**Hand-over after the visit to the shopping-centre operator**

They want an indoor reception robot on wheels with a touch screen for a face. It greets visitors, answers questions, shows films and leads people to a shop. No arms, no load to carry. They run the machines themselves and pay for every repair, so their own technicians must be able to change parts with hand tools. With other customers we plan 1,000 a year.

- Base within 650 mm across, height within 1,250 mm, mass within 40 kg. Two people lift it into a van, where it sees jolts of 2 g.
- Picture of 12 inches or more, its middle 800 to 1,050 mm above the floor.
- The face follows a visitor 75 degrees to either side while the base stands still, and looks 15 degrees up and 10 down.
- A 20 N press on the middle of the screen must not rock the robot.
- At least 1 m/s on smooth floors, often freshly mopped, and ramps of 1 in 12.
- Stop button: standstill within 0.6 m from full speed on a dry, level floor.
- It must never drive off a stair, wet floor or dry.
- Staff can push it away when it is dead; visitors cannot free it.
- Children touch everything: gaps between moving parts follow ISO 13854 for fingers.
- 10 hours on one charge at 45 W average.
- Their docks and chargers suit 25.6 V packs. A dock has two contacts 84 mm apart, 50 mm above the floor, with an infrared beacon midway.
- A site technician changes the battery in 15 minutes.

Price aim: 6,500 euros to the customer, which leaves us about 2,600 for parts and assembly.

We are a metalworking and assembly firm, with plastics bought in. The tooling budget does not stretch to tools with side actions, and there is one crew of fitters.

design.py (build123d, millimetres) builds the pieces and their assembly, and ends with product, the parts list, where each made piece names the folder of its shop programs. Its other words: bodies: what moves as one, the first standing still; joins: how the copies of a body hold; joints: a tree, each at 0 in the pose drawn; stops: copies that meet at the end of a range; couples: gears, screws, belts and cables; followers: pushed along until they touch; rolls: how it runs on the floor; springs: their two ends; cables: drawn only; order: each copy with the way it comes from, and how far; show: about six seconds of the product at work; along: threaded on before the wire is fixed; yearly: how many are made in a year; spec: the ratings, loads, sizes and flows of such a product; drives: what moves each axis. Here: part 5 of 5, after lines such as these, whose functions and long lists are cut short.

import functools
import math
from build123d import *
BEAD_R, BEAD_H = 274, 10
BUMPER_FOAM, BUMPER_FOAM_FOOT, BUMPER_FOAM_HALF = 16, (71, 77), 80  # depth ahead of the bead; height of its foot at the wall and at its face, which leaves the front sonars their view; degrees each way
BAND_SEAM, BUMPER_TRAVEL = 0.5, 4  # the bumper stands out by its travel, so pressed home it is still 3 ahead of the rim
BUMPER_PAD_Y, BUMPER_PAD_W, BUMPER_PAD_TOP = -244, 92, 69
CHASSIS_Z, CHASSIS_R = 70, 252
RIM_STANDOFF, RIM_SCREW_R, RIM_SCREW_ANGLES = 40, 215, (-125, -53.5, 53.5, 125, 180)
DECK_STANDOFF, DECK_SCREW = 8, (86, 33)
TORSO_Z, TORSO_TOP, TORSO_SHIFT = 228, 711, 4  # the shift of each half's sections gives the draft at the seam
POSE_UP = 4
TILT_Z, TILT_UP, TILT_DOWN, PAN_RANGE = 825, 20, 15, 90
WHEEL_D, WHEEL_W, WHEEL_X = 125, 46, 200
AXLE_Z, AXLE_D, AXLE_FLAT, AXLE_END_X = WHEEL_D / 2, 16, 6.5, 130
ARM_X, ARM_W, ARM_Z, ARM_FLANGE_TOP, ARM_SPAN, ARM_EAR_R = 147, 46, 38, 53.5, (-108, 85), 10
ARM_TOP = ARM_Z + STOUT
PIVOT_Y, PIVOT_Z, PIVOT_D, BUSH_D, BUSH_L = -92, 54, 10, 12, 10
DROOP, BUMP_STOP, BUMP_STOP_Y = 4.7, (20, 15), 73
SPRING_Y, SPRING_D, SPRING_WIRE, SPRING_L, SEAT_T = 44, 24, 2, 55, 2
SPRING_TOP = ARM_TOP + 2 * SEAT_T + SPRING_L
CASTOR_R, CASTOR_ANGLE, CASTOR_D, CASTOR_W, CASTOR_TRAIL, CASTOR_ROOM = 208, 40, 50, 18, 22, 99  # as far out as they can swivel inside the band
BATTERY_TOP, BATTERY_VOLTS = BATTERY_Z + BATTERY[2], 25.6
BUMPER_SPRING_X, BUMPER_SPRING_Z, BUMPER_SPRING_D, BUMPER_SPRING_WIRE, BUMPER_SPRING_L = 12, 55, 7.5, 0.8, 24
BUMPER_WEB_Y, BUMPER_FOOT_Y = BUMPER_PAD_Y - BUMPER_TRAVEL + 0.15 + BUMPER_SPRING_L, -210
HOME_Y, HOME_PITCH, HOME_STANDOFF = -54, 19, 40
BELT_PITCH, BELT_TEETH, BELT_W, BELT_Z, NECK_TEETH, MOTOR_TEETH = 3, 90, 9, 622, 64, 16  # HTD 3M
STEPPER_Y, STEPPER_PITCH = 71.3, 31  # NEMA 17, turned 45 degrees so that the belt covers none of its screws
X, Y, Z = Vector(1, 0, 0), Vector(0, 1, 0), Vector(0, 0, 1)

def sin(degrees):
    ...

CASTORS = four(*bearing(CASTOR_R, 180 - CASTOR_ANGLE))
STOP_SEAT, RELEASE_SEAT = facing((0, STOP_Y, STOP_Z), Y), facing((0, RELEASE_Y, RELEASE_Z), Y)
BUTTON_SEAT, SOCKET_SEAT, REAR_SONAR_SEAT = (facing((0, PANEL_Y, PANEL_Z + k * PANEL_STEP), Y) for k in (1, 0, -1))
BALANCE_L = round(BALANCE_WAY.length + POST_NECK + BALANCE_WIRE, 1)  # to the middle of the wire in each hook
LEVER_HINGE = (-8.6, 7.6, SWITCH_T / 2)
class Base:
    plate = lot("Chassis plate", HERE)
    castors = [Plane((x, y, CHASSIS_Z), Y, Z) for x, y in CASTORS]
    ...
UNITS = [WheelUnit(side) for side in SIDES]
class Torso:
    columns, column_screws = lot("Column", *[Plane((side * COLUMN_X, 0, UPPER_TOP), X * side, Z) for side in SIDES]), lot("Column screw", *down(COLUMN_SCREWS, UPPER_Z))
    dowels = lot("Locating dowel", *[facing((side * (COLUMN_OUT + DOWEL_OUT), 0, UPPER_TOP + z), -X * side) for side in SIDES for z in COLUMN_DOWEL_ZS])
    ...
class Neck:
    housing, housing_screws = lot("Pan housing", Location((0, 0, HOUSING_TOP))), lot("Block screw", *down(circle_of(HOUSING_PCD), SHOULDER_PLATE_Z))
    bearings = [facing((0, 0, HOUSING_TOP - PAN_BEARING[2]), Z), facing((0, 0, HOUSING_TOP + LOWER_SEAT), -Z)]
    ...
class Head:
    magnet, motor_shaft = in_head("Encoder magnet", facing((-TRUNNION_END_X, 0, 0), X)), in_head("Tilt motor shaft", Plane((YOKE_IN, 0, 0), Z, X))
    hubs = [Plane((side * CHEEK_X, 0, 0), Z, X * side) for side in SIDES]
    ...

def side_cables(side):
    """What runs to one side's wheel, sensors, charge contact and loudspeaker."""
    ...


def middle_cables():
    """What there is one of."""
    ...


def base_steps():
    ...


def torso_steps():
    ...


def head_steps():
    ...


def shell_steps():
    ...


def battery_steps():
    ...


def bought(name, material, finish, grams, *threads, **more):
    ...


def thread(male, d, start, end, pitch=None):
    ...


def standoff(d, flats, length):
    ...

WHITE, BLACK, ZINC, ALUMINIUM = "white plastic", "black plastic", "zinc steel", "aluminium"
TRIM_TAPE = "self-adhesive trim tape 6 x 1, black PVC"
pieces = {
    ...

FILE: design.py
    "Left cheek strip": bought(TRIM_TAPE, "PVC", BLACK, 1, flexible=True), "Right cheek strip": bought(TRIM_TAPE, "PVC", BLACK, 1, flexible=True), "Nape strip": bought(TRIM_TAPE, "PVC", BLACK, 5, flexible=True),
    "Strap foam": bought("self-adhesive foam tape 25 x 3", "foam", "black foam", 1), "Switch pad": bought("self-adhesive foam pad 20 x 8 x 4", "foam", "black foam", 0.1),
    "Bumper foam": bought("self-adhesive EPDM foam profile 22 x 21, cut to the bumper's section", "foam", "black foam", 40, flexible=True),
    **{f"{name} seam strip": bought("rubber strip 34 x 1.5, 90 long, on 0.8 mm adhesive tape along its rear 20", "rubber", "black rubber", 7, flexible=True) for name in ("Right", "Left")},
    "Plate grommet": bought("rubber grommet for a 14 mm hole, 5 mm panel", "rubber", "black rubber", 1), "Riser grommet": bought("rubber grommet for a 56 mm hole, 5 mm panel", "rubber", "black rubber", 5),
    "Shelf grommet": bought("rubber grommet for a 25 mm hole, 2.3 mm panel", "rubber", "black rubber", 2), "Battery grommet": bought("rubber grommet for a 25 mm hole, 5 mm panel", "rubber", "black rubber", 2),
    "Pivot bush": bought("flanged plain bush 10 x 12 x 10, polymer", "acetal (POM)", "grey plastic", 0.7),
    "Shaft circlip": bought("shaft circlip DIN 471 30 x 1.5, groove 28.6 x 1.6", "spring steel", "blackened steel", 3.2),
    "Ring terminal": bought("insulated ring terminal M5, 1.5 mm2", "copper", "tin", 1),
    "Slot nut": bought("slot nut M5 with a sprung ball, for 20 series profile, slot 6", ZINC, ZINC, 3, thread(False, 5, (0, 0, -0.6), (0, 0, -4.9))),
    "Bumper screw": bought("shoulder screw 5 x 4, M4", "steel", "blackened steel", 3, thread(True, 4, (0, 0, -4), (0, 0, -10))),
    "Rim standoff": standoff(4, 7, RIM_STANDOFF), "Deck standoff": standoff(4, 7, DECK_STANDOFF), "Home standoff": standoff(3, 5.5, HOME_STANDOFF),
    **{name: {"bought": size} for name, size in {  # screws that go into metal are bought with a locking patch
        "Frame screw": "ISO4762 M6x16", "Column screw": "ISO4762 M5x16", "Block screw": "ISO4762 M5x12", "Axle screw": "ISO4762 M5x45", "Yoke screw": "ISO4762 M4x16", "Gearbox screw": "ISO4762 M4x10",
        "Switch screw": "ISO4762 M2x10", "Bracket screw": "ISO7380 M5x8", "Cover screw": "ISO7380 M4x10", "Short screw": "ISO7380 M4x8", "Board screw": "ISO7045 M3x6",
        "Shell screw": "TAPPING 4.2x13", "Shoulder cap screw": "TAPPING 3.5x13", "Camera screw": "TAPPING 2.2x6.5", "Neck pulley screw": "ISO4026 M4x6", "Motor pulley screw": "ISO4026 M3x4",
        "Contact nut": "ISO4032 M5", "Arm nut": "CLINCH M5", "Shell nut": "CLINCH M4", "Board standoff": "STANDOFF M3x10", "Spring stud": "STUD M5x16",
        "Clutch washer": "ISO7089 M12", "Clutch nut": "ISO10511 M12x1", "Stop dowel": "ISO2338 8x24", "Stop pin": "ISO2338 8x35", "Locating dowel": "ISO2338 3x8",
        "Pin clip": "DIN6799 8", "Bump stop": "FOOT 20x15"}.items()},
}


def joined(copies, hosts, how):
    """Each copy with its host; the hosts share the copies evenly, in their order."""
    return [[copy, hosts[k * len(hosts) // len(copies)], how] for k, copy in enumerate(copies)]


def hinge(name, on, moves, at, axis, **more):
    return {"name": name, "type": "hinge", "on": on, "moves": moves, "at": list(at), "axis": list(axis), **more}


def slide(name, at, axis, travel, **more):
    return {"name": name, "type": "slide", "on": "chassis", "moves": name, "at": list(at), "axis": list(axis), "range": [0, travel], **more}


BUMP = 4.6  # degrees until the arm meets its rubber stop

product = {
    "name": "Reception robot with a screen face",
    "yearly": 1000,
    "pieces": pieces,
    "bodies": {
        "chassis": Base.plate,
        **{f"{unit.name} arm": unit.swinging for unit in UNITS},
        **{f"{unit.name} wheel": unit.rotor + unit.tyre for unit in UNITS},
        **{f"castor {k + 1}": [fork] for k, fork in enumerate(Base.castor_forks)},
        **{f"castor wheel {k + 1}": [wheel] for k, wheel in enumerate(Base.castor_wheels)},
        **{f"switch lever {k + 1}": [lever] for k, lever in enumerate(Base.levers)},
        "bumper": Base.bumper + Base.pads + Base.cushion + Base.front_sonars + Base.front_nuts, "neck": Neck.turning, "head": Head.tilting, "pan rotor": Neck.stepper_shaft + Neck.motor_pulley + Neck.motor_pulley_screw,
        "stop button": Torso.stop_head, "power button": Torso.button_cap, "release switch": Torso.release_lock,
    },
    "joins": [
        *[join for unit in UNITS for join in joined(unit.nuts, unit.arm, "press") + joined(unit.bushes + unit.dowels, unit.block, "press")],
        *joined(Base.castor_nuts, Base.plate, "press"), *joined(Base.pads + Base.cushion, Base.bumper, "glue"), *joined(Base.seam_strips, Base.band, "glue"), *joined(Torso.dowels, Torso.columns, "press"),
        *joined(Base.bump_stops, Base.plate, "glue"), *joined(Base.foam, Base.strap, "glue"), *joined(Base.leds, Base.ring, "glue"), *joined(Base.studs, Base.bumper_bracket, "press"),
        *joined(Torso.bracket_nuts, Torso.lower_brackets + Torso.upper_brackets, "press"), *joined(Torso.standoffs, Torso.tray, "press"),
        *joined(Torso.window, Torso.front, "glue"), *joined(Torso.presence, Torso.window, "glue"), *joined(Torso.speaker_seals, Torso.speakers, "glue"),
        *joined(Neck.outer_rings + Neck.dowels, Neck.housing, "press"), *joined(Neck.pin, Neck.shaft, "press"), *joined(Neck.circlip, Neck.shaft, "snap"), *joined(Neck.tilt_outer + Neck.tilt_stops, Neck.yoke, "press"),
        *joined(Head.rear_nuts, Head.cheeks, "press"), *joined(Head.bridge_nuts + Head.mic_standoffs, Head.bridge, "press"), *joined(Head.plate_nuts + Head.standoffs, Head.plate, "press"),
        *joined(Head.post_nut, Head.cheeks[:1], "press"), *joined(Head.magnet, Head.trunnions[:1], "glue"), *joined(Head.linings, Head.cheeks[1:], "glue"),
        *joined(Head.chin_pad, Head.front, "glue"), *joined(Head.nape_pad, Head.rear, "glue"),
        *joined(Head.panel + Head.strips, Head.front, "glue"), *joined(Head.nape, Head.rear, "glue"), *joined(Head.mic_seals, Head.mics, "glue"),
    ],
    "joints": [
        hinge("pan", "chassis", "neck", (0, 0, TORSO_TOP), Z, range=[-PAN_RANGE, PAN_RANGE]),
        hinge("tilt", "neck", "head", (0, 0, TILT_Z), X, range=[POSE_UP - TILT_UP, POSE_UP + TILT_DOWN]),
        hinge("pan motor", "chassis", "pan rotor", (0, STEPPER_Y, BELT_Z), Z),
        *[hinge(f"{unit.name} suspension", "chassis", f"{unit.name} arm", (unit.side * ARM_X, PIVOT_Y, PIVOT_Z), X, range=[-DROOP, BUMP]) for unit in UNITS],
        *[hinge(f"{unit.name} wheel", f"{unit.name} arm", f"{unit.name} wheel", (unit.side * WHEEL_X, 0, AXLE_Z), X) for unit in UNITS],
        *[hinge(f"castor swivel {k + 1}", "chassis", f"castor {k + 1}", (x, y, CHASSIS_Z), Z) for k, (x, y) in enumerate(CASTORS)],
        *[hinge(f"castor wheel {k + 1}", f"castor {k + 1}", f"castor wheel {k + 1}", (x, y + CASTOR_TRAIL, CASTOR_D / 2), X) for k, (x, y) in enumerate(CASTORS)],
        *[hinge(f"switch lever {k + 1}", "chassis", f"switch lever {k + 1}", seat.from_local_coords(LEVER_HINGE), Z, range=[0, 12.5]) for k, seat in enumerate(Base.switch_seats)],
        slide("bumper", (0, BUMPER_PAD_Y, BUMPER_SPRING_Z), Y, BUMPER_TRAVEL),
        slide("stop button", STOP_SEAT.origin, -Y, 5, holds_by=Torso.stop + Torso.stop_head),
        slide("power button", BUTTON_SEAT.origin, -Y, 2.5, holds_by=Torso.button + Torso.button_cap),
        hinge("release switch", "chassis", "release switch", RELEASE_SEAT.origin, -Y, range=[0, 90], holds_by=Torso.release + Torso.release_lock),
    ],
    "stops": [
        *[{"joint": f"{unit.name} suspension", "at": -DROOP, "between": unit.arm + unit.block} for unit in UNITS],
        *[{"joint": f"{unit.name} suspension", "at": BUMP, "between": unit.arm + [stop]} for unit, stop in zip(UNITS, Base.bump_stops)],
        *[{"joint": "bumper", "at": end, "between": Base.bumper + Base.bumper_screws[:1]} for end in (0, BUMPER_TRAVEL)],
    ],
    "couples": [{"follows": "pan motor", "drive": "pan", "between": Neck.motor_pulley + Neck.pulley, "belt": Neck.belt[0]}],
    "followers": [{"joint": f"switch lever {k + 1}", "between": [lever, pad], "toward": -1} for k, (lever, pad) in enumerate(zip(Base.levers, Base.pads))],
    "springs": [
        *[{"copy": unit.spring[0], "from": [f"{unit.name} arm", [unit.side * ARM_X, SPRING_Y, ARM_TOP + SEAT_T]], "to": ["chassis", [unit.side * ARM_X, SPRING_Y, SPRING_TOP - SEAT_T]]} for unit in UNITS],
        *[{"copy": spring, "from": ["chassis", [x, BUMPER_WEB_Y, z]], "to": ["bumper", [x, BUMPER_WEB_Y - BUMPER_SPRING_L, z]]} for spring, (x, z) in zip(Base.bumper_springs, Base.spring_spots)],
        {"copy": Neck.spring[0], "from": ["neck", list(Neck.spring_seat.origin)], "to": ["head", list(Neck.spring_seat.offset(BALANCE_L).origin)]},
    ],
    "rolls": {"along": [0, -1, 0], "wheels": [*[[f"{unit.name} wheel", unit.tyre[0]] for unit in UNITS], *[[f"castor wheel {k + 1}", wheel] for k, wheel in enumerate(Base.castor_wheels)]]},
    "drives": [
        *[{"joint": f"{unit.name} wheel", "by": unit.stator + unit.rotor, "rated": 3.5, "peak": 10, "speed": 1100} for unit in UNITS],  # 1.2 m/s, and 0.3 astern or close to anything ahead; ramps of 0.5 m/s2, a fifth of what lifts a castor
        {"joint": "pan", "by": Neck.stepper + Neck.stepper_shaft, "rated": 1.1, "peak": 1.5, "speed": 60},  # half of 0.55 N m, and all that microsteps give, through the 4 to 1 belt
        {"joint": "tilt", "by": Neck.motor + Head.motor_shaft, "rated": 3, "peak": 3, "speed": 45, "brake": True},  # what the clutch passes; no brake: the worm holds the head without power
    ],
    # Rails: 25.6 V and 24 A at most from the battery, on 4 mm2 cores; the three rails have a fuse each.
    # Charge rail, 5 A fuse: socket and dock contacts feed it through a diode each, so both are dead from inside. Each has an input of its own on the control board: a plug bars all driving, the dock only reversing.
    # Switched rail, 25.6 V, 4 A fuse, through the power button: two 12 V converters, the control board's 5 V converter, the LED strip (0.12 A), the obstacle radar (0.06 A) and the coils of five relays (0.11 A).
    # Motor rail, 25.6 V and 22 A at most, 25 A fuse, through a 30 A relay that closes once a resistor has charged the rail. It feeds the wheel driver (2 x 10 A at peak torque and full speed)
    #   and, through a 3 A fuse, a DRV8434S for the pan stepper (2 A a phase) and a DRV8871 for the tilt motor (0.65 A at most).
    #   Each hub motor's phases (15 A peak, a 6 mm lead) pass two changeover relays on the brake board; its encoder has a lead of its own to the driver.
    # Stop button: one contact and a transistor on the control board lie in series with all five coils. Stopped, switched off or flat, the motor rail is open and each hub motor is parted from the driver and shorted,
    #   which brakes at the tyres' grip and leaves a creep under 0.1 m/s on a ramp of 1 in 12; the controller does the same at a stair edge. The other contact tells the controller, and disables the wheel and pan drivers.
    # Release switch: the shorts run through four of its poles, on a 6 mm lead for each motor, and the brake board's coils through a fifth. Turned, it frees the wheels with or without power, and keeps them parted from the driver.
    # 12 V, 2.3 A, through the neck: computer with display, camera, microphones and amplifier. 12 V, 0.6 A: router and lidar, with a lead each.
    # 5 V, 0.7 A: the control board. Its RS-485 bus reaches wheel driver, pan and tilt encoders, inertial sensor, battery gauge, obstacle radar and five ultrasonic sensors; two bumper switches, four drop sensors, two floor sensors,
    #   dock receiver, presence sensor and pan home sensor each have an input and a lead of their own. A serial lead joins it to the router, and Ethernet the router to lidar and computer.
    "cables": [*side_cables(-1), *side_cables(1), *middle_cables()],
    "order": [*base_steps(), *torso_steps(), *head_steps(), *shell_steps(), *battery_steps()],
    "show": [
        {"move": {"roll": 500}, "seconds": 1.6},
        {"move": {"pan": 55, "tilt": -14}, "seconds": 1.1},
        {"light": True, "seconds": 0.4},
        {"move": {"tilt": 16}, "seconds": 0.7},
        {"move": {"pan": -55, "tilt": -10}, "seconds": 1.5},
        {"move": {"pan": 0, "tilt": 0, "roll": 0}, "seconds": 1.6},
    ],
    "spec": {"size": [round(2 * (BEAD_R + BUMPER_FOAM) * sin(BUMPER_FOAM_HALF)), 2 * BEAD_R + BUMPER_TRAVEL + BUMPER_FOAM, 1100], "grams": 35000, "volts": BATTERY_VOLTS, "watts": 45, "run_hours": 10},
}
